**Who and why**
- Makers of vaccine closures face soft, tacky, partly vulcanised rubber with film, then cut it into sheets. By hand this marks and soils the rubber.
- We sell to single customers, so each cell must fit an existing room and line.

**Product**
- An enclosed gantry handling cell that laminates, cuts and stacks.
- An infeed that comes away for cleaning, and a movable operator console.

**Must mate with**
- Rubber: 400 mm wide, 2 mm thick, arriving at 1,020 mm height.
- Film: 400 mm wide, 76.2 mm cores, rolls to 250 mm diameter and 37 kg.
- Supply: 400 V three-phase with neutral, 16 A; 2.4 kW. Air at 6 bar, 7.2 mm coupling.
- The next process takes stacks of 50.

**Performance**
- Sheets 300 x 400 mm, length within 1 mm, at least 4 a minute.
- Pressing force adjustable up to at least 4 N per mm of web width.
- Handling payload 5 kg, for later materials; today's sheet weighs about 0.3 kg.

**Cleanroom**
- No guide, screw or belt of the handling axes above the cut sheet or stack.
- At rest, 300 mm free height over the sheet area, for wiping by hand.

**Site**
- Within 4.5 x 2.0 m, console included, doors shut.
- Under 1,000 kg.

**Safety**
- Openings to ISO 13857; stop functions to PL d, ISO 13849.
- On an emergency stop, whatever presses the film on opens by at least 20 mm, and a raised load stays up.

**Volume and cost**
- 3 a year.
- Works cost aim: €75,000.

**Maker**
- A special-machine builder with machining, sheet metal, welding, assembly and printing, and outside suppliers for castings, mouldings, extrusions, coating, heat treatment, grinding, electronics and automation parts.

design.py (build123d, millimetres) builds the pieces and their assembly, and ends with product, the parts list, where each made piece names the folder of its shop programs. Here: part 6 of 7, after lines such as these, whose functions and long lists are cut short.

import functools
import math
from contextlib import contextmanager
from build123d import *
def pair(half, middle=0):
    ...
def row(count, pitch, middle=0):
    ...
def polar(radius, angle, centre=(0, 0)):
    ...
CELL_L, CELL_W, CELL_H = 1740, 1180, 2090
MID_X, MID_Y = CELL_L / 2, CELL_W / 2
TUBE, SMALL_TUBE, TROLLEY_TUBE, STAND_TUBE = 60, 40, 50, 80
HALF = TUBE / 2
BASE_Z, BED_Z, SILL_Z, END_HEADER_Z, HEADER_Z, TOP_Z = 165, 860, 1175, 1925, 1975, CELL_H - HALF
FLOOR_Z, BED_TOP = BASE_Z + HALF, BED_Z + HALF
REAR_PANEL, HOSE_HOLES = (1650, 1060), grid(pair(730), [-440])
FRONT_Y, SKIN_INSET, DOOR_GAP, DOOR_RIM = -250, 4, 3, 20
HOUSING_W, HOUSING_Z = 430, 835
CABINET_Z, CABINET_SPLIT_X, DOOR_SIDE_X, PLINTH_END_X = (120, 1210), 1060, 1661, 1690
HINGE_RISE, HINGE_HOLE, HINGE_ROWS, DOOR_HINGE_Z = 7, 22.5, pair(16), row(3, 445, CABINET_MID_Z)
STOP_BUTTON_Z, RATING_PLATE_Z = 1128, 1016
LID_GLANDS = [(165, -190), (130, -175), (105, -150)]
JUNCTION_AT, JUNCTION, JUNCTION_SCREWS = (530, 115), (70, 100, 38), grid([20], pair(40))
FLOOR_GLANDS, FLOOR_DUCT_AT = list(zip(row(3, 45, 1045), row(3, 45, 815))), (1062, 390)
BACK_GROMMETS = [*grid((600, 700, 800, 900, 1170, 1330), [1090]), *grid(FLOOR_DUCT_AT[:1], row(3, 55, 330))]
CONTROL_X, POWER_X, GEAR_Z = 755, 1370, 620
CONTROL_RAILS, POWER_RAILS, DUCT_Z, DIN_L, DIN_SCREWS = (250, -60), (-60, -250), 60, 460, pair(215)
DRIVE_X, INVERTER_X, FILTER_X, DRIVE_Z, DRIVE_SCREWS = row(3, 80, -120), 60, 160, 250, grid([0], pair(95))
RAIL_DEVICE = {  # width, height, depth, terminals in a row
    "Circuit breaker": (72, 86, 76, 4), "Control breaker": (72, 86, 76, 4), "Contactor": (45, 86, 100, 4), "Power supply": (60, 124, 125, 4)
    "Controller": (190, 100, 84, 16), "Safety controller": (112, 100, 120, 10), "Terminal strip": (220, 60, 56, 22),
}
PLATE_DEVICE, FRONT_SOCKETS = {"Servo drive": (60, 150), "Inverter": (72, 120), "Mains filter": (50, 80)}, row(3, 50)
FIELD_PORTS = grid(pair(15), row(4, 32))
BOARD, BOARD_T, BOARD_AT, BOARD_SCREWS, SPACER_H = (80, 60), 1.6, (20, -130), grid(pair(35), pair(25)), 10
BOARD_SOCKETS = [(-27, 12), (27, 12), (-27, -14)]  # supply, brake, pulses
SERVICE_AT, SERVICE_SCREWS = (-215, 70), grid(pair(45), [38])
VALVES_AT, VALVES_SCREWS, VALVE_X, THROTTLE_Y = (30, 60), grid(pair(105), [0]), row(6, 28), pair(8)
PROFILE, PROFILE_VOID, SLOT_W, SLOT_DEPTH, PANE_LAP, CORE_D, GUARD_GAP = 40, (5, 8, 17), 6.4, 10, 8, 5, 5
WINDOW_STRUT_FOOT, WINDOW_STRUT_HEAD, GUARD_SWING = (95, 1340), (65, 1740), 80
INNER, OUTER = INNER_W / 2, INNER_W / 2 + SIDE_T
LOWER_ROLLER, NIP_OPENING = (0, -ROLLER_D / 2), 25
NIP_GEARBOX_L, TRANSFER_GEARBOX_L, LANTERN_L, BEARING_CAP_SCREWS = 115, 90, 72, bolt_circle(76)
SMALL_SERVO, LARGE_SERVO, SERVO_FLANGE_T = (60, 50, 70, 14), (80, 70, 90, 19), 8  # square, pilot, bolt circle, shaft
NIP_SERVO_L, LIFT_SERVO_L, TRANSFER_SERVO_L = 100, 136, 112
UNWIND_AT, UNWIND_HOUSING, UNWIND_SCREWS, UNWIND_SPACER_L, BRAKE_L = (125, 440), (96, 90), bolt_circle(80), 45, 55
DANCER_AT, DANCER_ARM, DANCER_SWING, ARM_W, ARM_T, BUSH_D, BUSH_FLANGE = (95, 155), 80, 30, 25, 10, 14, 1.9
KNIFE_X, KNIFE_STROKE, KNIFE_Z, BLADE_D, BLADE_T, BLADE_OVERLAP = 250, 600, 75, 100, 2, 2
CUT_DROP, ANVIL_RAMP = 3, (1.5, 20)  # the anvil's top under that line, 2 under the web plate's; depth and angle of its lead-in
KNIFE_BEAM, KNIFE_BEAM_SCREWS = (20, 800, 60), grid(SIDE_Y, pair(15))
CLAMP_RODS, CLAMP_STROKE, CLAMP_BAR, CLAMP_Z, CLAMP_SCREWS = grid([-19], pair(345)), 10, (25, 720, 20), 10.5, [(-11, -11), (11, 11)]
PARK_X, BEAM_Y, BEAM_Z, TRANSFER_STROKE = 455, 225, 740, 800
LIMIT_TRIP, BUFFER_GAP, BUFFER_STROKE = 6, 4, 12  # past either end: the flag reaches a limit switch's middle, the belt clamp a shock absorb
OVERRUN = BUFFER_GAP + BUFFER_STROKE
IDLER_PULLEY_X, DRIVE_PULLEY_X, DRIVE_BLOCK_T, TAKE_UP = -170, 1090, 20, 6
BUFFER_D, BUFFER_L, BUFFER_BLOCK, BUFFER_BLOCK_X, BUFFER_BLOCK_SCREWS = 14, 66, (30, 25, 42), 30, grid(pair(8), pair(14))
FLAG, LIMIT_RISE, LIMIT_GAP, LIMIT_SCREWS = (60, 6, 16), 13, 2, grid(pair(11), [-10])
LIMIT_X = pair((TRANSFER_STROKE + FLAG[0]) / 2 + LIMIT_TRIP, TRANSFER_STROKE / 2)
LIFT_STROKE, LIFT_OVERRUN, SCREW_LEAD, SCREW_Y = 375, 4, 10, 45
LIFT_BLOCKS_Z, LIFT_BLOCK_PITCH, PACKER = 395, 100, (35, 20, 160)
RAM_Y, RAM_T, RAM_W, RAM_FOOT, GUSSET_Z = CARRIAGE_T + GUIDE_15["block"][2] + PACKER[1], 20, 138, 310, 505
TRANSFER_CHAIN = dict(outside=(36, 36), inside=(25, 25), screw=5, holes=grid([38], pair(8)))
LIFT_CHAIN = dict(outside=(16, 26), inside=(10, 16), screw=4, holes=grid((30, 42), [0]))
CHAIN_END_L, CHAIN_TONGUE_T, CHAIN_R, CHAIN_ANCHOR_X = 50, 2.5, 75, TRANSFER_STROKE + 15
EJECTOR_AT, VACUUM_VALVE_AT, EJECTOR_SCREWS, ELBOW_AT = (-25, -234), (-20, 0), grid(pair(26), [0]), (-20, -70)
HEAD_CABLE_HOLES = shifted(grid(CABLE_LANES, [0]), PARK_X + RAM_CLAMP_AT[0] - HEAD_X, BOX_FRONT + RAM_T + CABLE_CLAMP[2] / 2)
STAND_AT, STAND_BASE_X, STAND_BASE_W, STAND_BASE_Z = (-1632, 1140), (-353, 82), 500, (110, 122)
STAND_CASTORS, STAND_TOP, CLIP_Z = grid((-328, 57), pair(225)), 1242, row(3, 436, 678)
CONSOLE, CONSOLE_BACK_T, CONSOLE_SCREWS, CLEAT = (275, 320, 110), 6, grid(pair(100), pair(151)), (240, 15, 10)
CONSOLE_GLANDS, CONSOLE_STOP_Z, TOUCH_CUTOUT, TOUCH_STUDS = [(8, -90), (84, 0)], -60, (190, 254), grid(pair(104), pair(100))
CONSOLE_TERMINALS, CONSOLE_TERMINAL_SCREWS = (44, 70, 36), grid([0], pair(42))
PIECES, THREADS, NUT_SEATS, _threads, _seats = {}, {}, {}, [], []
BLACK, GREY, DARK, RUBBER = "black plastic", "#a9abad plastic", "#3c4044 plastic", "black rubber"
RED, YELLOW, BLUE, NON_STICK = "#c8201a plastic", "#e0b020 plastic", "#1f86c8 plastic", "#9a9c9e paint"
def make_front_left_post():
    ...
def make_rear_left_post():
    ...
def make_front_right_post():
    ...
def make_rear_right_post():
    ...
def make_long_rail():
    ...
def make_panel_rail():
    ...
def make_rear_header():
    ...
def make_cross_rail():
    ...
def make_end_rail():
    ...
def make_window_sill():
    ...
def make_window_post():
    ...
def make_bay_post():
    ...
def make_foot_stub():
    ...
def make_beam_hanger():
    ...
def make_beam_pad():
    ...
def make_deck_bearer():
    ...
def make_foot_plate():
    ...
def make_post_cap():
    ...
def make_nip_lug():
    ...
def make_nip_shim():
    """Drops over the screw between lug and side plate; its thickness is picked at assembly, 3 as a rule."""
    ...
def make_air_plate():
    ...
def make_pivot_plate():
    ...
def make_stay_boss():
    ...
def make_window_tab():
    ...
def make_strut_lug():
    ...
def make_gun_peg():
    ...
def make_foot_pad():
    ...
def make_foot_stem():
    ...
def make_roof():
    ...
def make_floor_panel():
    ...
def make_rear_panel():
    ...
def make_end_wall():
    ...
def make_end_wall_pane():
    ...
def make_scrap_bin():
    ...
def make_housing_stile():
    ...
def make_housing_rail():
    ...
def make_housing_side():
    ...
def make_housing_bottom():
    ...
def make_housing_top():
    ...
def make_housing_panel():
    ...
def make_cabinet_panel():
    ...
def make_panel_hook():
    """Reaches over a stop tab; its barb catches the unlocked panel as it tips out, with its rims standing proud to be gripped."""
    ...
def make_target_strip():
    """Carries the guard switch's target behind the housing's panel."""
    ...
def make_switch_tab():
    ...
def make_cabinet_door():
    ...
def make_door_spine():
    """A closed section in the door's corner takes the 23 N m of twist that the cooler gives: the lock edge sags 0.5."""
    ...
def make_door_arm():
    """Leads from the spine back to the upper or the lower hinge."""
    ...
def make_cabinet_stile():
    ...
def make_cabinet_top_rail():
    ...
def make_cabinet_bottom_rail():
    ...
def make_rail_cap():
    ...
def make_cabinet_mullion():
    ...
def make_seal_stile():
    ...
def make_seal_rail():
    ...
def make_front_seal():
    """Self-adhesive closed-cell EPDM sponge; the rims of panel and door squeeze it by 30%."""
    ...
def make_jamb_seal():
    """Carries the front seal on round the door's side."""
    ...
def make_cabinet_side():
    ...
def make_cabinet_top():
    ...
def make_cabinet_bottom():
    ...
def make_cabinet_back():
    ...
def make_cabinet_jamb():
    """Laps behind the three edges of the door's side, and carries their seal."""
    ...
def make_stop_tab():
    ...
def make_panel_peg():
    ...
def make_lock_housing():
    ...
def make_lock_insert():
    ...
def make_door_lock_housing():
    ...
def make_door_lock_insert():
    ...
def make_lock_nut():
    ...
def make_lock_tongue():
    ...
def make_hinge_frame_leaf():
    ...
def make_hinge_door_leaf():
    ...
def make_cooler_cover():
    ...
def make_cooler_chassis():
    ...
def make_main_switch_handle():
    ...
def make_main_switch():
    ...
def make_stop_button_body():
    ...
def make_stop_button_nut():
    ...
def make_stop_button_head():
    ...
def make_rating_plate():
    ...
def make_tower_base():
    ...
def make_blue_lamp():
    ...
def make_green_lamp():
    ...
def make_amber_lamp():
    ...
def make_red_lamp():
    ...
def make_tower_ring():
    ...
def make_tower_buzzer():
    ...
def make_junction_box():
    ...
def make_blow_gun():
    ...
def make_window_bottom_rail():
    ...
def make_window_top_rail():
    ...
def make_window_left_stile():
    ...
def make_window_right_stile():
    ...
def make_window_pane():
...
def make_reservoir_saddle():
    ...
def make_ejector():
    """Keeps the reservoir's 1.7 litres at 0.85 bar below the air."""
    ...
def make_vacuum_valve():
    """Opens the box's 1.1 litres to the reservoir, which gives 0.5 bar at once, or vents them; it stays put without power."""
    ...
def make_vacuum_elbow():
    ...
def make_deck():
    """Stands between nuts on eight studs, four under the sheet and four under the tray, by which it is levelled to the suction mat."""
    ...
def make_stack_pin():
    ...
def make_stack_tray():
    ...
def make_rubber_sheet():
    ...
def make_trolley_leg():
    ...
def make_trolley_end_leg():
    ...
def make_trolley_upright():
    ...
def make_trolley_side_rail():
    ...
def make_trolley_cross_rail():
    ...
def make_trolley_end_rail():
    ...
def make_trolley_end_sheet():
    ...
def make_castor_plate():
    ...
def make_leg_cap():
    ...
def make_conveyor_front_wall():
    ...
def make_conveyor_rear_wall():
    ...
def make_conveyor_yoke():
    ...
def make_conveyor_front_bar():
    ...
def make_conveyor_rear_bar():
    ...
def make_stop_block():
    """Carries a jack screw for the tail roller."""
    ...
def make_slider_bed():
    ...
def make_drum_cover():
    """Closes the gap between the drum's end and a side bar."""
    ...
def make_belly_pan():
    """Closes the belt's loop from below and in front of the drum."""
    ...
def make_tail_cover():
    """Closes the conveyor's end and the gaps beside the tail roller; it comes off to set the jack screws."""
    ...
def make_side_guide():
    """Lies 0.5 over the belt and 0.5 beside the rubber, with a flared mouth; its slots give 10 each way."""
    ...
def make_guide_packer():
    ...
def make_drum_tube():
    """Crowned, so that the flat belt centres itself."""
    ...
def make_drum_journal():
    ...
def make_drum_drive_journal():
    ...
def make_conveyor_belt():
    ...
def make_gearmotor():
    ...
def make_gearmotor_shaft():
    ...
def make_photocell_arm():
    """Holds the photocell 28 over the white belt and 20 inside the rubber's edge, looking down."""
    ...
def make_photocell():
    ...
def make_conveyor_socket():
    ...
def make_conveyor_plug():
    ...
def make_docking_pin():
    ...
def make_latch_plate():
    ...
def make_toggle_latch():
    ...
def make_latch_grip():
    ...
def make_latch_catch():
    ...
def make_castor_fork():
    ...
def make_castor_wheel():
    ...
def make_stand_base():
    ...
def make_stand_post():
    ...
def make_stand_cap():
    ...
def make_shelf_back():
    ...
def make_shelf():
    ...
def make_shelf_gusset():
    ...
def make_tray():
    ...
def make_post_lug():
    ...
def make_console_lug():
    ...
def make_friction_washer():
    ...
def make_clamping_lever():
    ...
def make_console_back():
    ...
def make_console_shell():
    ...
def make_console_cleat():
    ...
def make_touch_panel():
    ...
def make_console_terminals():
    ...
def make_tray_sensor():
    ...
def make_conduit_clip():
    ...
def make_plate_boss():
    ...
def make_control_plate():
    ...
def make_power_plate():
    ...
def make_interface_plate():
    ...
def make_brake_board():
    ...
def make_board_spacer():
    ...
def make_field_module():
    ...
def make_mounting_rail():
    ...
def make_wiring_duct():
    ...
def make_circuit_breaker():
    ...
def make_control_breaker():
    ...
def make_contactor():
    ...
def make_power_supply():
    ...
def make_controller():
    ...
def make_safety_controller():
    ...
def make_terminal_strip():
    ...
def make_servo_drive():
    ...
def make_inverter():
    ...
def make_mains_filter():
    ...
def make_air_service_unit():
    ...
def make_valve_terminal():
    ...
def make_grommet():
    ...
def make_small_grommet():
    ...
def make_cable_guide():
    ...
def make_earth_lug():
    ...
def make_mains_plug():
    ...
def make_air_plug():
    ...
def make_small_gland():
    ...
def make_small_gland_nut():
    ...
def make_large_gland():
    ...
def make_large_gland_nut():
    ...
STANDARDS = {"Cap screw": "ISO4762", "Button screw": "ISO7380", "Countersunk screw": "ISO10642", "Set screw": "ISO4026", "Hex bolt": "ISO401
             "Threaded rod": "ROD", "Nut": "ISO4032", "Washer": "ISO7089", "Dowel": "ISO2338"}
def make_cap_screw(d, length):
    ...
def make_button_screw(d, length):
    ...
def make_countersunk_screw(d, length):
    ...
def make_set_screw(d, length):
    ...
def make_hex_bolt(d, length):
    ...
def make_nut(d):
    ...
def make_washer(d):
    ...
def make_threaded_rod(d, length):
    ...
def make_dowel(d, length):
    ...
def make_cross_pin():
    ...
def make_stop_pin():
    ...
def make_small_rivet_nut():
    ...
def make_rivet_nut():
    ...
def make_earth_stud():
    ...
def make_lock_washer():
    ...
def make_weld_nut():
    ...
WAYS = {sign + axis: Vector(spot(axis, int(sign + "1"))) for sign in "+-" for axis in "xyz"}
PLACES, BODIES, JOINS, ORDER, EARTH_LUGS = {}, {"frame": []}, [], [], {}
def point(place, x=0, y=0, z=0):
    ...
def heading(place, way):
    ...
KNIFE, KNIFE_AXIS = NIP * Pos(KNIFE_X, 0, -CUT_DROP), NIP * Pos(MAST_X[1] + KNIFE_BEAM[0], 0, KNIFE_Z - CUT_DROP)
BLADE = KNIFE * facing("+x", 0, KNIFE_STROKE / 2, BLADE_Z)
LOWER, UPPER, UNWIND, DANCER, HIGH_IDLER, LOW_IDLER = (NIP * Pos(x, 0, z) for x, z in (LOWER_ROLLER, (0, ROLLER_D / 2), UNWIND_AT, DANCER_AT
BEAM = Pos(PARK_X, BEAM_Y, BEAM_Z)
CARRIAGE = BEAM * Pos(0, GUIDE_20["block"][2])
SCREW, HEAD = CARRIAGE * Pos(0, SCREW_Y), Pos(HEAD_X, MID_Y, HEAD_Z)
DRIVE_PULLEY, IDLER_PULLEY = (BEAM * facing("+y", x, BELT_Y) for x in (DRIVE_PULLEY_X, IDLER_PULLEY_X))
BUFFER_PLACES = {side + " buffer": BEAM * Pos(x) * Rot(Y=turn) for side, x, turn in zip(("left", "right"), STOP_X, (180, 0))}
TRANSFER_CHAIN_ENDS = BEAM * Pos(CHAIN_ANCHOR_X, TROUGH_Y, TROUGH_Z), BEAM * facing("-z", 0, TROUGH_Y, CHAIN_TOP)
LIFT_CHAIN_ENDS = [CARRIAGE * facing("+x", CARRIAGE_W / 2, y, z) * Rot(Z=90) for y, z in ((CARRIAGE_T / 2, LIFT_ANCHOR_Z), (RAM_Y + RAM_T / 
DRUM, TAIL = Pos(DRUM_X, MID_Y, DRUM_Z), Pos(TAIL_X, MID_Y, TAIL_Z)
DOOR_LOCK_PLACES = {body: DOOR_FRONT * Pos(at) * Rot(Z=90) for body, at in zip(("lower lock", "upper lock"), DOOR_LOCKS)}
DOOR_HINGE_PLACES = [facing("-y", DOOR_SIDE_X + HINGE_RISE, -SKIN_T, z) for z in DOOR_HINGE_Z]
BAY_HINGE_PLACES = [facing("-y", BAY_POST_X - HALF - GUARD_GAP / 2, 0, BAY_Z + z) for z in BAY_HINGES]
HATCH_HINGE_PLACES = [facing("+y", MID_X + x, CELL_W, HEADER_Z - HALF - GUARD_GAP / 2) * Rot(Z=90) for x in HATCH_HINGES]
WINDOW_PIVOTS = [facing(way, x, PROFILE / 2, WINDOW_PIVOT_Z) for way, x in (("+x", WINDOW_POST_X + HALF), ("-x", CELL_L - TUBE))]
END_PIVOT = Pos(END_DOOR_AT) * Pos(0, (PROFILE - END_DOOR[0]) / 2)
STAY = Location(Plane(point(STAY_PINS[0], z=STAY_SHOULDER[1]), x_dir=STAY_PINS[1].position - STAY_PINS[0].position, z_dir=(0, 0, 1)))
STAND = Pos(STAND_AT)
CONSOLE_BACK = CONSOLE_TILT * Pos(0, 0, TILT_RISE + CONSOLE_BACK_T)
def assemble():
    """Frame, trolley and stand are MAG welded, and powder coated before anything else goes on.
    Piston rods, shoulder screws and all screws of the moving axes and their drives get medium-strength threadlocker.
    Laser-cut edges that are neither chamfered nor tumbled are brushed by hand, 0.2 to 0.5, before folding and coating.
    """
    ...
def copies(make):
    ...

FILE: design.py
def fasteners(make, *size):
    kind = make.__name__.removeprefix("make_").replace("_", " ").capitalize()
    code = "M" * (kind != "Dowel") + "x".join(map(str, size))
    PIECES[f"{kind} {code}"] = {"bought": f"{STANDARDS[kind]} {code}"}
    shape = make(*size)
    return [place * shape for place in PLACES[f"{kind} {code}"]]


# ---------------------------------------------------------------- Cables and hoses

POWER, MOTOR, ENCODER, SIGNAL, EARTH, AIR = (8, RUBBER), (8, "#e07820 rubber"), (6, "#2e8a48 rubber"), (5, "#55585c rubber"), (4, "#9ab820 rubber"), (6, BLUE)
CONDUIT, MAINS, BUNDLE, COIL, VACUUM = (16, RUBBER), (13, RUBBER), (9, RUBBER), (6, "#1eb0d0 plastic"), (6, "white plastic")
NEUTRAL = (4, "#6ab4e6 rubber")


def port(copy, way, x=0, y=0, z=0, gap=35):
    """Where a lead ends on a copy, and the point that far out from it."""
    piece, _, number = copy.rpartition("-")
    place = PLACES[piece][int(number) - 1]
    return [Vector(point(place, *(Vector(x, y, z) + WAYS[way] * out))) for out in (0, gap)]


def terminal(copy, pole, side, gap=35):
    """A rail device's terminal in its upper (1) or lower (-1) row."""
    width, height, depth, poles = RAIL_DEVICE[copy.rpartition("-")[0]]
    return port(copy, "+z", row(poles, width / poles)[pole], side * (height / 2 - 9), depth - 18, gap)


def socket(copy, k, gap=35):
    return port(copy, "+z", 0, FRONT_SOCKETS[k], PLATE_DEVICE[copy.rpartition("-")[0]][1] + 10, gap)


def earth(sheet, gap=20):
    return port(EARTH_LUGS[sheet + "-1"], "+y", 0, 16, 2.5, gap)


def field_port(k, gap=35):
    return port("Field module-1", "+z", *FIELD_PORTS[k], 36, gap)


def cable(kind, stations):
    return {"d": kind[0], "finish": kind[1], "through": [[body, [round(c, 1) for c in at], [round(c, 3) for c in way.normalized()]] for body, at, way in stations]}


def to(x=None, y=None, z=None, on=None, r=None):
    """The next corner of a lead: what is left out stays, on is the body that carries it from here, r its own radius."""
    return (x, y, z), on, r


def lead(kind, start, end, *via, on="frame"):
    """Straight runs between two ports; corners are rounded to four diameters where the runs have room for it."""
    corners = [(at, on, None) for at in start]
    for at, body, r in (*via, *[to(*at) for at in end[::-1]]):
        last, on, _ = corners[-1]
        at = Vector(*[old if new is None else new for old, new in zip(last, at)])
        if (at - last).length > 0.5:
            if (at - last).get_angle(last - corners[-2][0]) < 0.5 and body is None:
                corners.pop()
            corners.append((at, body or on, r))
    stations = [(corners[0][1], start[0], corners[1][0] - start[0])]
    for k, ((before, body_before, _), (at, body, r), (after, _, _)) in enumerate(zip(corners, corners[1:], corners[2:]), 3):
        into, out = at - before, after - at
        reach = (r or 4 * kind[0]) * math.tan(math.radians(into.get_angle(out) / 2))
        reach = min(reach, (at - stations[-1][1]).length, out.length / (1 if r or k == len(corners) else 2))
        for station in ((body_before, at - into.normalized() * reach, into), (body, at + out.normalized() * reach, out)):
            if (station[1] - stations[-1][1]).length > 1:
                stations.append(station)
    if (end[0] - stations[-1][1]).length > 1:
        stations.append((corners[-1][1], end[0], end[0] - corners[-2][0]))
    return cable(kind, stations)


def draped(kind, *points):
    """A lead that hangs or lies in one smooth curve through these points; level and plumb runs stay so."""
    points = [Vector(p) for p in points]
    chords = [b - a for a, b in zip(points, points[1:])]
    ways = [Vector(*[(p / a.length ** 2 + q / b.length ** 2) * (p * q != 0) for p, q in zip(a, b)]) for a, b in zip([chords[0], *chords], [*chords, chords[-1]])]
    return cable(kind, [("frame", at, way) for at, way in zip(points, ways)])


def spliced(first, second):
    return {**first, "through": first["through"] + second["through"][1:]}


def through_back(grommet, dx, dz, y):
    """From inside the cabinet through one of its grommets, to that y in the cell."""
    x, z = BACK_GROMMETS[grommet]
    return to(x + dx, z=z + dz), to(y=y)


def from_floor(kind, k, pole, *points):
    """Under the cell, up through a gland in its floor, along the duct there, and into the cabinet to a terminal."""
    (x, y), floor, end = FLOOR_GLANDS[k], kind[0] / 2, terminal("Terminal strip-2", pole, -1, 70 + 20 * k)
    (grommet_x, grommet_z), lane, (front, rear) = BACK_GROMMETS[6 + k], row(3, 18, FLOOR_DUCT_AT[0])[k], pair(DIN_L / 2, FLOOR_DUCT_AT[1])
    return spliced(draped(kind, *points, (x - 200, y, floor), (x - 100, y, floor), (x, y, floor + 100), (x, y, FLOOR_Z)),
                   lead(kind, [Vector(x, y, FLOOR_Z + z) for z in (0, 125)], end, to(lane, rear + 15, FLOOR_Z + 15), to(y=front - 50),
                        to(grommet_x, 70, grommet_z), to(y=end[1].Y)))


def cabinet_leads():
    hinge_side = [(DOOR_SIDE_X - 20 - 12 * k, -50) for k in range(4)] + [(DOOR_SIDE_X - 50, -60)]
    switch = [port("Main switch-1", "-x", -27, 0, z, 48) for z in (-32, -20)]

    def from_door(k, z_door, z_frame):
        """Down beside the hinges, with a bow that the opening door takes up."""
        x, y = hinge_side[k]
        return to(x, y, z_door), to(z=z_door - 60), to(x - 25, y - 70, (z_door + z_frame) / 2, on="frame"), to(x, y, z_frame + 60), to(z=z_frame)

    leads = [
        lead(POWER, switch[0], terminal("Terminal strip-2", 3, 1, 70), *from_door(1, 950, 450), on="cabinet door"),
        lead(POWER, switch[1], terminal("Circuit breaker-1", 1, -1, 70), *from_door(0, 950, 480), on="cabinet door"),
        lead(POWER, port("Cooler chassis-1", "-z", 70, 158, gap=32), terminal("Control breaker-1", 2, -1, 45), to(1560, z=900), *from_door(2, 900, 600), to(1598, -120), to(z=526),
             on="cabinet door"),
        lead(NEUTRAL, port("Cooler chassis-1", "-z", 50, 158, gap=22), terminal("Control breaker-1", 3, -1, 25), to(1550, z=890), *from_door(4, 890, 610), to(1583, -102), to(z=526),
             on="cabinet door"),
        lead(EARTH, earth("Cabinet door", 35), terminal("Terminal strip-2", 20, 1), to(1570, -200, 930), *from_door(3, 930, 420), on="cabinet door"),
        lead(EARTH, earth("Power plate"), terminal("Terminal strip-2", 20, -1), to(y=-93)),
        lead(EARTH, earth("Control plate"), terminal("Terminal strip-2", 0, -1), to(y=-93), to(z=235), to(1200)),
        lead(EARTH, earth("Cabinet back"), terminal("Terminal strip-2", 0, 1, 20), to(y=-78)),
        lead(EARTH, earth("Cabinet panel", 260), terminal("Terminal strip-2", 1, -1, 50), to(y=-200), to(z=200), to(1250)),  # long enough to stand the panel aside
        lead(POWER, terminal("Circuit breaker-1", 2, 1), terminal("Control breaker-1", 1, 1)),
        lead(POWER, terminal("Circuit breaker-1", 1, 1, 70), socket("Mains filter-1", 0)),
        lead(POWER, socket("Mains filter-1", 1, 85), terminal("Contactor-2", 1, -1, 93)),
        lead(POWER, terminal("Contactor-2", 2, 1), terminal("Contactor-1", 2, 1)),
        lead(POWER, terminal("Control breaker-1", 0, -1), terminal("Power supply-1", 0, -1), to(z=470), to(587.5, -162)),
        lead(NEUTRAL, terminal("Control breaker-1", 3, -1), terminal("Power supply-1", 1, -1), to(z=458), to(1480), to(600, -174)),
        lead(EARTH, earth("Housing panel", 260), earth("Housing side", 260)),
        lead(MOTOR, socket("Inverter-1", 2, 57), terminal("Terminal strip-2", 10, 1, 149)),
        lead(POWER, terminal("Power supply-1", 3, -1), terminal("Terminal strip-1", 0, 1, 90)),
        lead(SIGNAL, terminal("Terminal strip-1", 2, 1, 50), terminal("Controller-1", 1, -1, 22)),
        lead(SIGNAL, terminal("Terminal strip-1", 21, 1, 86), terminal("Safety controller-1", 0, -1, 22)),
        lead(SIGNAL, terminal("Terminal strip-1", 12, -1), terminal("Terminal strip-2", 17, 1), to(z=430), to(1515)),
        lead(SIGNAL, terminal("Controller-1", 14, 1, 60), terminal("Safety controller-1", 0, 1, 24)),
        lead(SIGNAL, terminal("Safety controller-1", 1, -1, 22), terminal("Terminal strip-2", 18, 1, 86), to(z=415), to(1490)),  # the console's stop button
        lead(SIGNAL, terminal("Safety controller-1", 4, -1, 44), port("Servo drive-2", "-y", 20, -85, 146, 60), to(z=GEAR_Z + DRIVE_Z - 145)),  # the lift brake's supply
    ]
    for k, drive in enumerate(("Servo drive-1", "Servo drive-2", "Servo drive-3", "Inverter-1")):
        depth = PLATE_DEVICE[drive.rpartition("-")[0]][1]
        leads.append(lead(POWER, terminal("Contactor-1", k % 3, -1, 70), socket(drive, 0)))
        leads.append(lead(NEUTRAL, terminal("Contactor-1", 3, -1, 56), port(drive, "+z", 0, FRONT_SOCKETS[0] - 10, depth + 10, 20)))
        leads.append(lead(SIGNAL, terminal("Safety controller-1", 8 - k, -1, 22), port(drive, "-y", -20, -85, 112, 24 + 7 * k), to(z=GEAR_Z + DRIVE_Z - 109 - 7 * k)))  # safe torque off
        leads.append(lead(SIGNAL, terminal("Controller-1", 12 - k, -1, 22), port(drive, "-y", 0, -85, 88, 40 + 7 * k), to(z=GEAR_Z + DRIVE_Z - 125 - 7 * k)))
    for k in range(2):
        leads.append(lead(SIGNAL, terminal("Safety controller-1", 2 + k, -1, 22), terminal(f"Contactor-{k + 1}", 3 * k, 1, 55), to(z=620 + 8 * k)))
    return leads


def chain_mouths(chain, places):
    return [Vector(point(place, z=chain["outside"][1] / 2)) for place in places]


def transfer_chain(across=0, out=0):
    """Through the transfer's chain, in the lane that far from its middle: along the trough, round the bend and back to the carriage."""
    (fixed, towed), r = chain_mouths(TRANSFER_CHAIN, TRANSFER_CHAIN_ENDS), CHAIN_R + out
    return to(fixed.X - 5, fixed.Y + across, fixed.Z - out, "carriage"), to(towed.X - 10 - r, on="carriage", r=r), to(z=towed.Z + out, r=r)


def lift_chain():
    """Through the lift's chain, which hangs in a U from the carriage and rises to the ram."""
    fixed, towed = chain_mouths(LIFT_CHAIN, LIFT_CHAIN_ENDS)
    r = (towed.Y - fixed.Y) / 2
    return to(z=fixed.Z - 10 - r, r=r), to(y=towed.Y, r=r), to(z=fixed.Z - 8, on="ram"), to(z=towed.Z - 4, on="ram")


def axis_leads():
    """Motor and encoder cables, and the two energy chains with the leads that they carry."""
    (anchor, towed), (hanger, lifted) = chain_mouths(TRANSFER_CHAIN, TRANSFER_CHAIN_ENDS), chain_mouths(LIFT_CHAIN, LIFT_CHAIN_ENDS)
    leads = [
        lead((TRANSFER_CHAIN["outside"][1], BLACK), [anchor, anchor - (2, 0, 0)], [towed, towed - (2, 0, 0)], *transfer_chain()),
        lead((LIFT_CHAIN["outside"][0], BLACK), [hanger, hanger - (0, 0, 2)], [lifted, lifted - (0, 0, 2)], *lift_chain(), on="carriage"),
    ]

    def into_chain(across, out):
        return to(anchor.X + 100 + across), to(z=anchor.Z - out), to(y=anchor.Y + across), *transfer_chain(across, out)

    for k, (kind, along) in enumerate(((MOTOR, 43), (ENCODER, 13))):
        drives, side = [socket(f"Servo drive-{n}", 2 - k, 33 + 10 * k) for n in (1, 2, 3)], 12 * k - 6
        nip = port("Nip servo-1", "+y", 0, SMALL_SERVO[0] / 2 + 14, along - NIP_SERVO_L, 60 + 10 * k)
        lift = port("Lift servo-1", "+y", 0, SMALL_SERVO[0] / 2 + 14, along - LIFT_SERVO_L, 46 + side)
        transfer = port("Transfer servo-1", "+y", 0, LARGE_SERVO[0] / 2 + 14, along - TRANSFER_SERVO_L, 38 + 12 * k)
        leads += [
            lead(kind, drives[0], nip, *through_back(4, -6, side, 70 + 10 * k), to(z=900), to(200 + 10 * k), to(z=nip[1].Z)),
            lead(kind, drives[2], transfer, *through_back(5, 0, side, 96 + 10 * k), to(z=transfer[1].Z), to(transfer[1].X)),
            lead(kind, drives[1], lift, *through_back(4, 6, side, 100 + 10 * k), to(z=600), *into_chain(-side, -6), to(towed.X + 90), to(z=lift[1].Z)),
        ]
    for k, (kind, start, approach) in enumerate((
            (AIR, port("Valve terminal-1", "+z", VALVE_X[3], -25, 72, 60), (to(z=570), to(y=80))),
            (SIGNAL, terminal("Controller-1", 13, 1), (*through_back(2, 6, -6, 90), to(z=585))))):
        hole_x, hole_y, _ = point(HEAD, *HEAD_CABLE_HOLES[k])
        ejector = port("Ejector-1", "+x", 21, HEAD_CABLE_HOLES[k][1] - EJECTOR_AT[1], 26 + 10 * k, 20)
        leads.append(lead(kind, start, ejector, *approach, *into_chain(12 * k - 6, 6), to(hanger.X + 62 - 14 * k), to(y=hanger.Y), to(z=hanger.Z + 100 - 12 * k),
                          to(hanger.X + 8 * k - 4), *lift_chain(), to(z=lifted.Z + 80, on="ram"), to(hole_x, hole_y, BEAM_Z + GUSSET_Z), to(z=ejector[0].Z)))
    elbows = [port(f"Vacuum elbow-{n}", "-y", 0, -18, 14, 15) for n in (1, 2, 3)]
    return leads + [
        lead(VACUUM, port("Ejector-1", "+y", -12, 12, 14, 15), elbows[0], on="ram"),
        lead(VACUUM, elbows[1], port("Vacuum valve-1", "+y", -12, 12, 14, 15), on="ram"),
        lead(VACUUM, port("Vacuum valve-1", "-y", 0, -12, 14, 15), elbows[2], on="ram"),
        lead((4, "white plastic"), port("Ejector-1", "+y", 15, 12, 12), port("Vacuum valve-1", "-y", 15, -12, 12, 80), on="ram"),
    ]


def air_leads():
    def valve(k, side, gap):
        return port("Valve terminal-1", "+z", VALVE_X[k], 25 * side, 72, gap)

    leads, rear_y, hole_z = [], CELL_W + 50, (BASE_Z + SILL_Z) / 2 + HOSE_HOLES[0][1]
    for n, side in enumerate((-1, 1)):
        for k, lane in enumerate(pair(440 + 8 * n, MID_Y)):
            nip, clamp = port(f"Nip cylinder-{k + 1}", "-x", -42.5, 0, 35 + 26 * side, 30), port(f"Clamp cylinder-{k + 1}", "-x", -28, 0, 23.5 + 14.5 * side, 110 - 10 * n)
            leads.append(lead(AIR, valve(5 * k, side, 35 + 8 * n), nip, to(y=lane), to(z=902), to(nip[1].X), to(z=nip[1].Z)))
            leads.append(lead(AIR, valve(1 + 3 * k, side, 96 + 10 * n), clamp, to(y=clamp[1].Y)))
        knife = port("Knife cylinder-1", "+z", 20, 378 * side, 32, 30)
        leads.append(lead(AIR, valve(2, side, 128), knife, to(y=knife[1].Y), to(z=knife[1].Z)))
    inlet, outlet = (MID_X + x for x, _ in HOSE_HOLES)
    leads.append(lead(AIR, port("Air service unit-1", "-x", -65, 0, 27), port("Air plug-1", "-z", gap=100), to(90), to(z=hole_z), to(y=900), to(inlet, 1000), to(y=rear_y)))
    leads.append(lead(AIR, port("Air service unit-1", "+x", 65, 0, 27), port("Valve terminal-1", "-x", -95, SERVICE_AT[1] - VALVES_AT[1], 27)))
    gun = lead(COIL, port("Valve terminal-1", "+x", 95, 0, 27), [Vector(outlet + x, rear_y, hole_z) for x in (60, 0)], to(z=hole_z + 60), to(y=900), to(outlet), to(z=hole_z))
    low, high, turns = Vector(1985, 1190, 190), Vector(1884, 1190, 613), 20
    coil = Plane(low, x_dir=(0, 1, 0), z_dir=high - low)
    helix = [coil.from_local_coords((*polar(20, 90 * k), (high - low).length * k / (4 * turns))) for k in range(2, 4 * turns)]
    tail = draped(COIL, (outlet + 60, rear_y, hole_z), (1720, rear_y, 200), (1860, 1190, 140), (1950, 1171, 180), *helix, (1896, 1214, 622), (1878, 1226, 652), (1866, 1213, 703), (1840, 1175, 748),
                  *port("Blow gun-1", "-z", 0, -6, -120, 15)[::-1])
    return leads + [spliced(gun, tail)]


def signal_leads():
    supply, brake, pulses = (port("Brake board-1", "+z", *at, BOARD_T, 55 + 20 * k) for k, at in enumerate(BOARD_SOCKETS))
    switches = [port(f"Guard switch-{k}", "+y", 0, 31, z, 25) for k, z in enumerate((60, 20, 20, 20), 1)]
    inputs = [port("Valve terminal-1", "+y", x, 50, 24, 22) for x in row(4, 15, 62)]
    under_roof = [port("Junction box-1", "-z", x, gap=30) for x in pair(4)]
    leads = [
        lead(POWER, terminal("Controller-1", 4, 1), field_port(0, 45), *through_back(1, 0, 0, 80), to(316), to(y=-35)),
        lead(SIGNAL, terminal("Safety controller-1", 6, 1, 62), port("Field module-1", "-x", -30, -55, 15, 30), *through_back(1, -9, 0, 92), to(z=1120), to(379), to(z=1535)),
        lead(SIGNAL, terminal("Safety controller-1", 5, 1, 72), port("Panel switch-1", "+x", 35, 0, 7, 60), *through_back(1, 9, 0, 102), to(z=1130), to(345), to(z=1980),
             to(y=-160), to(y=-226.8), to(z=2029)),
        lead(SIGNAL, inputs[3], port("Limit switch-3", "-y", 0, -30, LIMIT_RISE, 22), to(90), to(y=860), to(1200), to(z=938), to(1305)),
        lead(SIGNAL, field_port(1, 55), supply),
        lead(SIGNAL, field_port(2, 65), pulses),
        lead(SIGNAL, port("Unwind brake-1", "+z", 0, -48, BRAKE_L), brake, to(y=brake[1].Y)),
        lead(SIGNAL, port("Angle sensor-1", "+x", 17, 0, 10, 25), field_port(4, 120), to(y=-65)),
        lead(SIGNAL, port("Tower base-1", "-z", z=20, gap=120), field_port(5, 106)),
        lead(SIGNAL, terminal("Controller-1", 0, 1, 70), port("Valve terminal-1", "-y", -80, -50, 24, 90), *through_back(0, 0, -9, 100), to(z=600), to(49)),
        lead(SIGNAL, terminal("Safety controller-1", 1, 1, 50), port("Valve terminal-1", "-y", -60, -50, 24, 100), *through_back(0, 8, 4, 110), to(z=590), to(49)),
        lead(SIGNAL, inputs[2], port("Nip cylinder-2", "+y", 0, 32.5, 35, 37.5), to(100), to(y=960)),
        lead(SIGNAL, inputs[1], port("Clamp cylinder-2", "-y", 0, -18, 24, 37), to(110), to(y=990), to(z=961 - CUT_DROP)),
        lead(SIGNAL, inputs[0], port("Knife cylinder-1", "+y", 20, KNIFE_BEAM[1] / 2, 0, 25), to(120), to(y=1015), to(z=KNIFE_AXIS.position.Z)),
        lead(SIGNAL, terminal("Safety controller-1", 2, 1), switches[2], *through_back(3, -6, -5, 120), to(z=800), to(y=75), to(z=580), to(switches[2][1].X, switches[2][1].Y)),
        lead(SIGNAL, terminal("Safety controller-1", 4, 1), port("Stop button body-1", "-z", z=-30, gap=80), *through_back(3, 6, -5, HALF), to(1000, z=STOP_BUTTON_Z)),
        lead(SIGNAL, terminal("Safety controller-1", 3, 1), switches[0], *through_back(3, 0, 6, 80), to(z=SILL_Z), to(1110), to(z=1305), to(1160), to(z=SILL_Z), to(*tuple(switches[0][1])[:2])),
        lead(SIGNAL, switches[1], under_roof[0], to(HALF), to(z=TOP_Z - 40), to(y=JUNCTION_AT[1]), to(100), to(z=under_roof[0][1].Z)),
        lead(SIGNAL, switches[3], under_roof[1], to(CELL_L - TUBE - 3, z=1870), to(z=under_roof[1][1].Z), to(y=JUNCTION_AT[1])),
    ]
    for k, x in enumerate(LIMIT_X):
        limit = port(f"Limit switch-{k + 1}", "-y", 0, -30, LIMIT_RISE, 60)
        leads.append(lead(SIGNAL, terminal("Controller-1", 11 + k, 1), limit, *through_back(2, 6 * k - 6, 12 * k - 6, limit[1].Y), to(z=limit[1].Z)))
    for k, ((x, y), field) in enumerate(zip(LID_GLANDS, (6, 7, 3))):
        box, lane, rise = port("Junction box-1", "-y", 14 * (1 - k), -JUNCTION[1] / 2, 13, 20), -195 + 11 * k, CELL_H + 9 * (k % 2)
        loop = draped(BUNDLE, *box, (box[1].X - 15, -90, rise + 8), (460 - 8 * k, lane + 5, rise + 12), (342, lane, rise + 62), (x + 110, lane, rise + 108 - 4 * k),
                      (x, (lane + y) / 2, rise + 136), (x - 36, y, CELL_H + 100), (x, y, CELL_H + 21), (x, y, CELL_H - 20))
        leads.append(spliced(loop, lead(BUNDLE, [Vector(x, y, CELL_H - z) for z in (20, 80)], field_port(field, 150))))
    return leads


def outside_leads():
    plug, mains = port("Conveyor plug-1", "-y", 0, -32, 30, 20), port("Mains plug-1", "-z", gap=20)
    round_the_foot = [(250, 900), (53, 472), (45, 230), (-20, 70), (0, -15), (113, -30), (275, 2), (415, 125), (460, 280), (560, 540)]
    small, large = ([point(CONSOLE_BACK, *at, z) for z in (end, 0, -30, -45)] for at, end in zip(CONSOLE_GLANDS, (CONSOLE[2] - 40, 10)))
    clips = [point(STAND, STAND_TUBE / 2 + 13, 0, z + dz) for z in CLIP_Z[::-1] for dz in (20, -20)]
    socket_back, photocell = [port("Conveyor socket-1", "-z", x, gap=50) for x in pair(5)], port("Photocell-1", "-y", 0, -10, 5.5, 25)
    return [
        from_floor(MAINS, 0, 3, *mains, *[(*at, MAINS[0] / 2) for at in round_the_foot]),
        from_floor(CONDUIT, 1, 10, *plug, (-323, 170, 589), (-298, 170, 431), (-238, 175, 382), (-175, 330, 330), (-175, 620, 120), (-60, 780, 8), (40, 790, 8),
                   (170, 775, 26), (320, 750, 8)),
        from_floor(CONDUIT, 2, 17, *large, (-1530, STAND_AT[1], 1260), *clips, (-1530, 1145, 115), (-1440, 1200, 8), (-1040, 1359, 8), (-500, 1330, 8), (-100, 1020, 8),
                   (100, 990, 8), (290, 960, 27), (480, 900, 8)),
        draped(BUNDLE, *small, (-1608, 1050, 1200), (-1645, 1055, 1080), *port("Tray sensor-1", "+y", 0, 20, 45, 15)[::-1]),
        draped((3, RUBBER), (66, -12, HOUSING_Z + SKIN_INSET), (64, -12, 810), (33, -12, 740), *port("Latch catch-1", "+y", 8, 27, 1.5, 10)[::-1]),  # the docking latch's earth bond
        lead(SIGNAL, port("Stop button body-2", "-z", z=-30, gap=50), port("Console terminals-1", "-x", -CONSOLE_TERMINALS[0] / 2, 20, 26)),
        lead(SIGNAL, port("Touch panel-1", "-z", 0, -20, -40, 44), port("Console terminals-1", "-x", -CONSOLE_TERMINALS[0] / 2, -20, 26)),
        lead(MOTOR, socket_back[0], port("Gearmotor-1", "-z", 160, -57, 20, 55), to(z=883), to(y=700)),
        lead(EARTH, earth("Conveyor front wall"), port("Conveyor socket-1", "-z", 0, -8, gap=25)),
        lead(SIGNAL, socket_back[1], photocell, to(photocell[1].X), to(z=photocell[1].Z)),
    ]


def cables():
    return cabinet_leads() + axis_leads() + air_leads() + signal_leads() + outside_leads()


def hinge(name, on, moves, place, axis, **words):
    return {"name": name, "type": "hinge", "on": on, "moves": moves, "at": point(place), "axis": list(WAYS[axis]), **words}


def slide(name, on, moves, place, axis, travel, **words):
    return {"name": name, "type": "slide", "on": on, "moves": moves, "at": point(place), "axis": list(WAYS[axis] if isinstance(axis, str) else axis), "range": travel, **words}


def elbow_mouth(k):
    return point(PLACES["Vacuum elbow"][k], 0, -16, 14)


def fed(length, d):
    """Degrees that a roller turns while that much web passes."""
    return round(360 * length / (math.pi * d))


if __name__ == "__main__":
    assemble()
    assembly = Compound(children=[
        *copies(make_front_left_post),  # Front left post
        *copies(make_rear_left_post),  # Rear left post
        *copies(make_front_right_post),  # Front right post
        *copies(make_rear_right_post),  # Rear right post
        *copies(make_long_rail),  # Long rail
        *copies(make_panel_rail),  # Panel rail
        *copies(make_rear_header),  # Rear header
        *copies(make_end_rail),  # End rail
        *copies(make_cross_rail),  # Cross rail
        *copies(make_bay_post),  # Bay post
        *copies(make_window_post),  # Window post
        *copies(make_window_sill),  # Window sill
        *copies(make_deck_bearer),  # Deck bearer
        *copies(make_beam_hanger),  # Beam hanger
        *copies(make_beam_pad),  # Beam pad
        *copies(make_nip_lug),  # Nip lug
        *copies(make_air_plate),  # Air plate
        *copies(make_foot_stub),  # Foot stub
        *copies(make_foot_plate),  # Foot plate
        *copies(make_post_cap),  # Post cap
        *copies(make_pivot_plate),  # Pivot plate
        *copies(make_stay_boss),  # Stay boss
        *copies(make_strut_lug),  # Strut lug
        *copies(make_window_tab),  # Window tab
        *copies(make_housing_side),  # Housing side
        *copies(make_housing_bottom),  # Housing bottom
        *copies(make_housing_top),  # Housing top
        *copies(make_housing_stile),  # Housing stile
        *copies(make_housing_rail),  # Housing rail
        *copies(make_cabinet_back),  # Cabinet back
        *copies(make_earth_stud),  # Earth stud
        *copies(make_cabinet_side),  # Cabinet side
        *copies(make_cabinet_bottom),  # Cabinet bottom
        *copies(make_cabinet_jamb),  # Cabinet jamb
        *copies(make_cabinet_top),  # Cabinet top
        *copies(make_cabinet_stile),  # Cabinet stile
        *copies(make_cabinet_top_rail),  # Cabinet top rail
        *copies(make_cabinet_bottom_rail),  # Cabinet bottom rail
        *copies(make_rail_cap),  # Rail cap
        *copies(make_cabinet_mullion),  # Cabinet mullion
        *copies(make_seal_rail),  # Seal rail
        *copies(make_seal_stile),  # Seal stile
        *copies(make_switch_tab),  # Switch tab
        *copies(make_stop_tab),  # Stop tab
        *copies(make_panel_peg),  # Panel peg
        *copies(make_plate_boss),  # Plate boss
        *copies(make_gun_peg),  # Gun peg
        *copies(make_rivet_nut),  # Rivet nut
        *copies(make_small_rivet_nut),  # Small rivet nut
        *copies(make_foot_pad),  # Foot pad
        *copies(make_foot_stem),  # Foot stem
        *copies(make_floor_panel),  # Floor panel
        *copies(make_air_service_unit),  # Air service unit
        *copies(make_valve_terminal),  # Valve terminal
        *copies(make_front_side_plate),  # Front side plate
        *copies(make_mast_rib),  # Mast rib
        *copies(make_stop_pin),  # Stop pin
        *copies(make_tie_bar),  # Tie bar
        *copies(make_roller_tube),  # Roller tube
        *copies(make_roller_drive_journal),  # Roller drive journal
        *copies(make_roller_journal),  # Roller journal
        *copies(make_roller_cover),  # Roller cover
        *copies(make_nip_bearing_inner),  # Nip bearing inner
        *copies(make_nip_bearing_outer),  # Nip bearing outer
        *copies(make_web_plate),  # Web plate
        *copies(make_web_plate_rest),  # Web plate rest
        *copies(make_idler_axle),  # Idler axle
        *copies(make_idler_roller),  # Idler roller
        *copies(make_idler_bearing_inner),  # Idler bearing inner
        *copies(make_idler_bearing_outer),  # Idler bearing outer
        *copies(make_idler_sleeve),  # Idler sleeve
        *copies(make_dancer_shaft),  # Dancer shaft
        *copies(make_dancer_arm),  # Dancer arm
        *copies(make_cross_pin),  # Cross pin
        *copies(make_dancer_axle),  # Dancer axle
        *copies(make_dancer_sleeve),  # Dancer sleeve
        *copies(make_dancer_weight),  # Dancer weight
        *copies(make_dancer_bush),  # Dancer bush
        *copies(make_rear_side_plate),  # Rear side plate
        *copies(make_angle_sensor),  # Angle sensor
        *copies(make_angle_sensor_hub),  # Angle sensor hub
        *copies(make_bearing_cap),  # Bearing cap
        *copies(make_bearing_block),  # Bearing block
        *copies(make_nip_spring),  # Nip spring
        *copies(make_cylinder_bridge),  # Cylinder bridge
        *copies(make_nip_cylinder),  # Nip cylinder
        *copies(make_nip_piston),  # Nip piston
        *copies(make_anvil_beam),  # Anvil beam
        *copies(make_anvil),  # Anvil
        *copies(make_clamp_cylinder),  # Clamp cylinder
        *copies(make_clamp_piston),  # Clamp piston
        *copies(make_clamp_bar),  # Clamp bar
        *copies(make_knife_beam),  # Knife beam
        *copies(make_knife_cylinder),  # Knife cylinder
        *copies(make_knife_slider),  # Knife slider
        *copies(make_blade_holder),  # Blade holder
        *copies(make_blade_guard),  # Blade guard
        *copies(make_blade_spacer),  # Blade spacer
        *copies(make_blade_hub),  # Blade hub
        *copies(make_blade_bearing_inner),  # Blade bearing inner
        *copies(make_blade_bearing_outer),  # Blade bearing outer
        *copies(make_blade),  # Blade
        *copies(make_blade_spring),  # Blade spring
        *copies(make_large_washer),  # Large washer
        *copies(make_key),  # Key
        *copies(make_nip_coupling),  # Nip coupling
        *copies(make_gearbox_lantern),  # Gearbox lantern
        *copies(make_nip_gearbox),  # Nip gearbox
        *copies(make_nip_gearbox_output),  # Nip gearbox output
        *copies(make_nip_gearbox_input),  # Nip gearbox input
        *copies(make_nip_servo),  # Nip servo
        *copies(make_nip_servo_rotor),  # Nip servo rotor
        *copies(make_nip_shim),  # Nip shim
        *copies(make_infeed_plate),  # Infeed plate
        *copies(make_unwind_housing),  # Unwind housing
        *copies(make_unwind_bearing_inner),  # Unwind bearing inner
        *copies(make_unwind_bearing_outer),  # Unwind bearing outer
        *copies(make_unwind_outer_spacer),  # Unwind outer spacer
        *copies(make_unwind_inner_spacer),  # Unwind inner spacer
        *copies(make_unwind_shaft),  # Unwind shaft
        *copies(make_unwind_bladder),  # Unwind bladder
        *copies(make_unwind_locknut),  # Unwind locknut
        *copies(make_core_stop),  # Core stop
        *copies(make_film_roll),  # Film roll
        *copies(make_unwind_brake),  # Unwind brake
        *copies(make_unwind_brake_rotor),  # Unwind brake rotor
        *copies(make_transfer_beam),  # Transfer beam
        *copies(make_transfer_rail),  # Transfer rail
        *copies(make_transfer_block),  # Transfer block
        *copies(make_stop_block),  # Stop block
        *copies(make_buffer),  # Buffer
        *copies(make_buffer_rod),  # Buffer rod
        *copies(make_buffer_nut),  # Buffer nut
        *copies(make_buffer_block),  # Buffer block
        *copies(make_chain_trough),  # Chain trough
        *copies(make_trough_strap),  # Trough strap
        *copies(make_transfer_chain_end),  # Transfer chain end
        *copies(make_drive_block),  # Drive block
        *copies(make_transfer_gearbox),  # Transfer gearbox
        *copies(make_transfer_gearbox_output),  # Transfer gearbox output
        *copies(make_transfer_gearbox_input),  # Transfer gearbox input
        *copies(make_transfer_servo),  # Transfer servo
        *copies(make_transfer_servo_rotor),  # Transfer servo rotor
        *copies(make_drive_pulley),  # Drive pulley
        *copies(make_limit_switch),  # Limit switch
        *copies(make_eccentric_sleeve),  # Eccentric sleeve
        *copies(make_idler_pulley),  # Idler pulley
        *copies(make_transfer_belt),  # Transfer belt
        *copies(make_belt_clamp),  # Belt clamp
        *copies(make_carriage_plate),  # Carriage plate
        *copies(make_limit_flag),  # Limit flag
        *copies(make_lift_rail),  # Lift rail
        *copies(make_lift_block),  # Lift block
        *copies(make_ball_screw),  # Ball screw
        *copies(make_ball_nut),  # Ball nut
        *copies(make_nut_block),  # Nut block
        *copies(make_fixed_support),  # Fixed support
        *copies(make_fixed_support_race),  # Fixed support race
        *copies(make_buffer_ring),  # Buffer ring
        *copies(make_floating_support),  # Floating support
        *copies(make_floating_support_race),  # Floating support race
        *copies(make_screw_locknut),  # Screw locknut
        *copies(make_lift_coupling),  # Lift coupling
        *copies(make_motor_plate),  # Motor plate
        *copies(make_lift_servo),  # Lift servo
        *copies(make_lift_servo_rotor),  # Lift servo rotor
        *copies(make_ram_packer),  # Ram packer
        *copies(make_lift_ram),  # Lift ram
        *copies(make_cable_guide),  # Cable guide
        *copies(make_lift_chain_end),  # Lift chain end
        *copies(make_deck),  # Deck
        *copies(make_stack_pin),  # Stack pin
        *copies(make_stack_tray),  # Stack tray
        *copies(make_rubber_sheet),  # Rubber sheet
        *copies(make_scrap_bin),  # Scrap bin
        *copies(make_vacuum_box),  # Vacuum box
        *copies(make_saddle_gasket),  # Saddle gasket
        *copies(make_reservoir_tube),  # Reservoir tube
        *copies(make_reservoir_end),  # Reservoir end
        *copies(make_reservoir_saddle),  # Reservoir saddle
        *copies(make_vacuum_elbow),  # Vacuum elbow
        *copies(make_vacuum_gasket),  # Vacuum gasket
        *copies(make_suction_face),  # Suction face
        *copies(make_suction_mat),  # Suction mat
        *copies(make_vacuum_valve),  # Vacuum valve
        *copies(make_ejector),  # Ejector
        *copies(make_grommet),  # Grommet
        *copies(make_earth_lug),  # Earth lug
        *copies(make_lock_washer),  # Lock washer
        *copies(make_control_plate),  # Control plate
        *copies(make_wiring_duct),  # Wiring duct
        *copies(make_power_plate),  # Power plate
        *copies(make_mounting_rail),  # Mounting rail
        *copies(make_power_supply),  # Power supply
        *copies(make_controller),  # Controller

        *copies(make_safety_controller),  # Safety controller
        *copies(make_terminal_strip),  # Terminal strip
        *copies(make_contactor),  # Contactor
        *copies(make_circuit_breaker),  # Circuit breaker
        *copies(make_control_breaker),  # Control breaker
        *copies(make_servo_drive),  # Servo drive
        *copies(make_inverter),  # Inverter
        *copies(make_mains_filter),  # Mains filter
        *copies(make_large_gland),  # Large gland
        *copies(make_large_gland_nut),  # Large gland nut
        *copies(make_interface_plate),  # Interface plate
        *copies(make_field_module),  # Field module
        *copies(make_board_spacer),  # Board spacer
        *copies(make_brake_board),  # Brake board
        *copies(make_roof),  # Roof
        *copies(make_junction_box),  # Junction box
        *copies(make_rear_panel),  # Rear panel
        *copies(make_small_gland),  # Small gland
        *copies(make_small_gland_nut),  # Small gland nut
        *copies(make_end_wall),  # End wall
        *copies(make_end_wall_pane),  # End wall pane
        *copies(make_tower_base),  # Tower base
        *copies(make_tower_buzzer),  # Tower buzzer
        *copies(make_blue_lamp),  # Blue lamp
        *copies(make_tower_ring),  # Tower ring
        *copies(make_green_lamp),  # Green lamp
        *copies(make_amber_lamp),  # Amber lamp
        *copies(make_red_lamp),  # Red lamp
        *copies(make_small_grommet),  # Small grommet
        *copies(make_stop_button_body),  # Stop button body
        *copies(make_stop_button_head),  # Stop button head
        *copies(make_rating_plate),  # Rating plate
        *copies(make_blow_gun),  # Blow gun
        *copies(make_jamb_seal),  # Jamb seal
        *copies(make_front_seal),  # Front seal
        *copies(make_panel_switch),  # Panel switch
        *copies(make_housing_panel),  # Housing panel
        *copies(make_panel_hook),  # Panel hook
        *copies(make_target_strip),  # Target strip
        *copies(make_lock_housing),  # Lock housing
        *copies(make_lock_insert),  # Lock insert
        *copies(make_door_lock_housing),  # Door lock housing
        *copies(make_door_lock_insert),  # Door lock insert
        *copies(make_lock_nut),  # Lock nut
        *copies(make_cabinet_panel),  # Cabinet panel
        *copies(make_lock_tongue),  # Lock tongue
        *copies(make_cabinet_door),  # Cabinet door
        *copies(make_door_spine),  # Door spine
        *copies(make_door_arm),  # Door arm
        *copies(make_weld_nut),  # Weld nut
        *copies(make_cooler_cover),  # Cooler cover
        *copies(make_cooler_chassis),  # Cooler chassis
        *copies(make_main_switch),  # Main switch
        *copies(make_main_switch_handle),  # Main switch handle
        *copies(make_hinge_frame_leaf),  # Hinge frame leaf
        *copies(make_hinge_door_leaf),  # Hinge door leaf
        *copies(make_guard_switch),  # Guard switch
        *copies(make_setting_block),  # Setting block
        *copies(make_window_bottom_rail),  # Window bottom rail
        *copies(make_window_pane),  # Window pane
        *copies(make_window_top_rail),  # Window top rail
        *copies(make_window_left_stile),  # Window left stile
        *copies(make_window_right_stile),  # Window right stile
        *copies(make_handle_tube),  # Handle tube
        *copies(make_handle_end),  # Handle end
        *copies(make_switch_target),  # Switch target
        *copies(make_window_bush),  # Window bush
        *copies(make_window_pivot_plate),  # Window pivot plate
        *copies(make_window_pin),  # Window pin
        *copies(make_hatch_bottom_rail),  # Hatch bottom rail
        *copies(make_hatch_pane),  # Hatch pane
        *copies(make_hatch_top_rail),  # Hatch top rail
        *copies(make_hatch_left_stile),  # Hatch left stile
        *copies(make_hatch_right_stile),  # Hatch right stile
        *copies(make_strut_bracket),  # Strut bracket
        *copies(make_ball_stud),  # Ball stud
        *copies(make_gas_spring_rod),  # Gas spring rod
        *copies(make_gas_spring_tube),  # Gas spring tube
        *copies(make_bay_door_rail),  # Bay door rail
        *copies(make_bay_door_pane),  # Bay door pane
        *copies(make_bay_door_left_stile),  # Bay door left stile
        *copies(make_bay_door_right_stile),  # Bay door right stile
        *copies(make_end_door_bottom_rail),  # End door bottom rail
        *copies(make_end_door_pane),  # End door pane
        *copies(make_end_door_top_rail),  # End door top rail
        *copies(make_end_door_left_stile),  # End door left stile
        *copies(make_end_door_right_stile),  # End door right stile
        *copies(make_pivot_washer),  # Pivot washer
        *copies(make_pivot_screw),  # Pivot screw
        *copies(make_door_stay),  # Door stay
        *copies(make_stay_screw),  # Stay screw
        *copies(make_trolley_end_leg),  # Trolley end leg
        *copies(make_trolley_end_rail),  # Trolley end rail
        *copies(make_trolley_end_sheet),  # Trolley end sheet
        *copies(make_trolley_upright),  # Trolley upright
        *copies(make_trolley_side_rail),  # Trolley side rail
        *copies(make_trolley_leg),  # Trolley leg
        *copies(make_trolley_cross_rail),  # Trolley cross rail
        *copies(make_leg_cap),  # Leg cap
        *copies(make_castor_plate),  # Castor plate
        *copies(make_conveyor_front_wall),  # Conveyor front wall
        *copies(make_docking_pin),  # Docking pin
        *copies(make_latch_plate),  # Latch plate
        *copies(make_conveyor_rear_wall),  # Conveyor rear wall
        *copies(make_castor_fork),  # Castor fork
        *copies(make_castor_wheel),  # Castor wheel
        *copies(make_conveyor_front_bar),  # Conveyor front bar
        *copies(make_drum_tube),  # Drum tube
        *copies(make_drum_journal),  # Drum journal
        *copies(make_drum_drive_journal),  # Drum drive journal
        *copies(make_drum_bearing_inner),  # Drum bearing inner
        *copies(make_drum_bearing_outer),  # Drum bearing outer
        *copies(make_conveyor_belt),  # Conveyor belt
        *copies(make_conveyor_rear_bar),  # Conveyor rear bar
        *copies(make_slider_bed),  # Slider bed
        *copies(make_drum_cover),  # Drum cover
        *copies(make_photocell_arm),  # Photocell arm
        *copies(make_photocell),  # Photocell
        *copies(make_tail_cover),  # Tail cover
        *copies(make_guide_packer),  # Guide packer
        *copies(make_side_guide),  # Side guide
        *copies(make_belly_pan),  # Belly pan
        *copies(make_gearmotor),  # Gearmotor
        *copies(make_gearmotor_shaft),  # Gearmotor shaft
        *copies(make_conveyor_yoke),  # Conveyor yoke
        *copies(make_conveyor_socket),  # Conveyor socket
        *copies(make_conveyor_plug),  # Conveyor plug
        *copies(make_latch_catch),  # Latch catch
        *copies(make_toggle_latch),  # Toggle latch
        *copies(make_latch_grip),  # Latch grip
        *copies(make_stand_post),  # Stand post
        *copies(make_stand_base),  # Stand base
        *copies(make_stand_cap),  # Stand cap
        *copies(make_post_lug),  # Post lug
        *copies(make_shelf_back),  # Shelf back
        *copies(make_shelf),  # Shelf
        *copies(make_shelf_gusset),  # Shelf gusset
        *copies(make_tray),  # Tray
        *copies(make_tray_sensor),  # Tray sensor
        *copies(make_conduit_clip),  # Conduit clip
        *copies(make_friction_washer),  # Friction washer
        *copies(make_console_back),  # Console back
        *copies(make_console_lug),  # Console lug
        *copies(make_console_terminals),  # Console terminals
        *copies(make_console_shell),  # Console shell
        *copies(make_console_cleat),  # Console cleat
        *copies(make_stop_button_nut),  # Stop button nut
        *copies(make_touch_panel),  # Touch panel
        *copies(make_clamping_lever),  # Clamping lever
        *copies(make_mains_plug),  # Mains plug
        *copies(make_air_plug),  # Air plug
        *fasteners(make_button_screw, 4, 10),  # Button screw M4x10
        *fasteners(make_button_screw, 4, 12),  # Button screw M4x12
        *fasteners(make_button_screw, 4, 16),  # Button screw M4x16
        *fasteners(make_button_screw, 5, 8),  # Button screw M5x8
        *fasteners(make_button_screw, 5, 10),  # Button screw M5x10
        *fasteners(make_button_screw, 5, 12),  # Button screw M5x12
        *fasteners(make_button_screw, 5, 16),  # Button screw M5x16
        *fasteners(make_button_screw, 6, 12),  # Button screw M6x12
        *fasteners(make_button_screw, 6, 16),  # Button screw M6x16
        *fasteners(make_cap_screw, 3, 6),  # Cap screw M3x6
        *fasteners(make_cap_screw, 3, 16),  # Cap screw M3x16
        *fasteners(make_cap_screw, 4, 16),  # Cap screw M4x16
        *fasteners(make_cap_screw, 4, 20),  # Cap screw M4x20
        *fasteners(make_cap_screw, 4, 30),  # Cap screw M4x30
        *fasteners(make_cap_screw, 4, 35),  # Cap screw M4x35
        *fasteners(make_cap_screw, 4, 55),  # Cap screw M4x55
        *fasteners(make_cap_screw, 5, 16),  # Cap screw M5x16
        *fasteners(make_cap_screw, 5, 20),  # Cap screw M5x20
        *fasteners(make_cap_screw, 5, 25),  # Cap screw M5x25
        *fasteners(make_cap_screw, 5, 30),  # Cap screw M5x30
        *fasteners(make_cap_screw, 5, 50),  # Cap screw M5x50
        *fasteners(make_cap_screw, 5, 70),  # Cap screw M5x70
        *fasteners(make_cap_screw, 6, 25),  # Cap screw M6x25
        *fasteners(make_cap_screw, 6, 30),  # Cap screw M6x30
        *fasteners(make_cap_screw, 6, 35),  # Cap screw M6x35
        *fasteners(make_cap_screw, 6, 50),  # Cap screw M6x50
        *fasteners(make_cap_screw, 6, 70),  # Cap screw M6x70
        *fasteners(make_cap_screw, 6, 80),  # Cap screw M6x80
        *fasteners(make_cap_screw, 6, 90),  # Cap screw M6x90
        *fasteners(make_cap_screw, 6, 100),  # Cap screw M6x100
        *fasteners(make_cap_screw, 8, 16),  # Cap screw M8x16
        *fasteners(make_cap_screw, 8, 25),  # Cap screw M8x25
        *fasteners(make_cap_screw, 8, 35),  # Cap screw M8x35
        *fasteners(make_cap_screw, 8, 40),  # Cap screw M8x40
        *fasteners(make_cap_screw, 8, 45),  # Cap screw M8x45
        *fasteners(make_cap_screw, 10, 30),  # Cap screw M10x30
        *fasteners(make_countersunk_screw, 4, 16),  # Countersunk screw M4x16
        *fasteners(make_countersunk_screw, 6, 20),  # Countersunk screw M6x20
        *fasteners(make_dowel, 4, 16),  # Dowel 4x16
        *fasteners(make_dowel, 6, 24),  # Dowel 6x24
        *fasteners(make_hex_bolt, 6, 30),  # Hex bolt M6x30
        *fasteners(make_hex_bolt, 8, 25),  # Hex bolt M8x25
        *fasteners(make_nut, 4),  # Nut M4
        *fasteners(make_nut, 5),  # Nut M5
        *fasteners(make_nut, 6),  # Nut M6
        *fasteners(make_nut, 8),  # Nut M8
        *fasteners(make_nut, 12),  # Nut M12
        *fasteners(make_nut, 16),  # Nut M16
        *fasteners(make_set_screw, 4, 4),  # Set screw M4x4
        *fasteners(make_set_screw, 4, 16),  # Set screw M4x16
        *fasteners(make_set_screw, 6, 12),  # Set screw M6x12
        *fasteners(make_threaded_rod, 5, 35),  # Threaded rod M5x35
        *fasteners(make_washer, 5),  # Washer M5
        *fasteners(make_washer, 10),  # Washer M10
    ])

    product = {
        "name": "In-line vacuum laminator cell",
        "yearly": 3,

        "pieces": PIECES,
        "bodies": BODIES,
        "joins": JOINS,
        # Side plates and tie bars are bolted up on a surface plate with the roller's bores in line; the dowels' holes are then
        # reamed through both, and each bar is marked for its place
        "tolerances": {"together": [[side + " side plate", "Tie bar"] for side in ("Front", "Rear")]},
        "joints": [
            slide("transfer", "frame", "carriage", CARRIAGE, "+x", [-OVERRUN, TRANSFER_STROKE + OVERRUN]),
            slide("lift", "carriage", "ram", SCREW * Pos(Z=LIFT_BLOCKS_Z), "+z", [-LIFT_STROKE, LIFT_OVERRUN]),
            *[slide(name, "frame", name, nose * Pos(0, BUFFER_BLOCK[1] / 2), heading(nose, "+x"), [0, BUFFER_STROKE]) for name, nose in BUFFER_PLACES.items()],
            hinge("nip drive", "frame", "lower roller", LOWER, "+y"),
            slide("nip opening", "frame", "nip slide", UPPER, "+z", [0, NIP_OPENING]),
            slide("knife", "frame", "knife", BLADE, "-y", [0, KNIFE_STROKE]),
            slide("clamp", "frame", "clamp bar", KNIFE * Pos(CLAMP_RODS[0]), "-z", [0, CLAMP_STROKE]),
            hinge("conveyor", "frame", "drum", DRUM, "+y"),
            hinge("unwind", "frame", "unwind", UNWIND, "+y", holds_by=["Unwind brake-1", "Unwind brake rotor-1"]),
            hinge("dancer", "frame", "dancer", DANCER, "-y", range=[0, DANCER_SWING], holds_by="load"),
            hinge("dancer roller", "dancer", "dancer roller", DANCER * Pos(DANCER_ARM), "+y"),
            hinge("high idler", "frame", "high idler", HIGH_IDLER, "-y"),
            hinge("low idler", "frame", "low idler", LOW_IDLER, "+y"),
            hinge("upper roller", "nip slide", "upper roller", UPPER, "+y"),
            hinge("tail roller", "frame", "tail roller", TAIL, "+y"),
            hinge("blade", "knife", "blade", BLADE, "+x"),  # the blade also rocks on its hub against its spring, and the anvil's edge turns it
            hinge("nip rotor", "frame", "nip rotor", LOWER * Pos(0, -OUTER - LANTERN_L - NIP_GEARBOX_L), "+y"),
            hinge("drive pulley", "frame", "drive pulley", DRIVE_PULLEY, "+y"),
            hinge("idler pulley", "frame", "idler pulley", IDLER_PULLEY, "+y"),
            hinge("transfer rotor", "frame", "transfer rotor", BEAM * Pos(DRIVE_PULLEY_X, -DRIVE_BLOCK_T - TRANSFER_GEARBOX_L), "+y"),
            hinge("lift rotor", "carriage", "lift rotor", SCREW, "-z"),
            hinge("end door", "frame", "end door", END_PIVOT, "-z", range=[0, 90], holds_by="hand"),
            hinge("door stay", "end door", "door stay", STAY, "+z"),
            hinge("bay door", "frame", "bay door", BAY_HINGE_PLACES[0] * Pos(Z=HINGE_RISE), "+z", range=[0, 90], holds_by="hand"),
            hinge("cabinet door", "frame", "cabinet door", DOOR_HINGE_PLACES[1] * Pos(Z=HINGE_RISE), "+z", range=[0, 90], holds_by="hand", after=dict.fromkeys(DOOR_LOCK_PLACES, 90)),
            *[hinge(lock, "cabinet door", lock, place, "-y", range=[0, 90], holds_by=[f"Door lock housing-{k}", f"Door lock insert-{k}"])
              for k, (lock, place) in enumerate(DOOR_LOCK_PLACES.items(), 1)],
            hinge("window", "frame", "window", WINDOW_PIVOTS[0] * Pos(Z=2 * GUARD_GAP), "-x", range=[0, GUARD_SWING]),
            hinge("hatch", "frame", "hatch", HATCH_HINGE_PLACES[0] * Pos(Z=HINGE_RISE), "+x", range=[0, GUARD_SWING]),
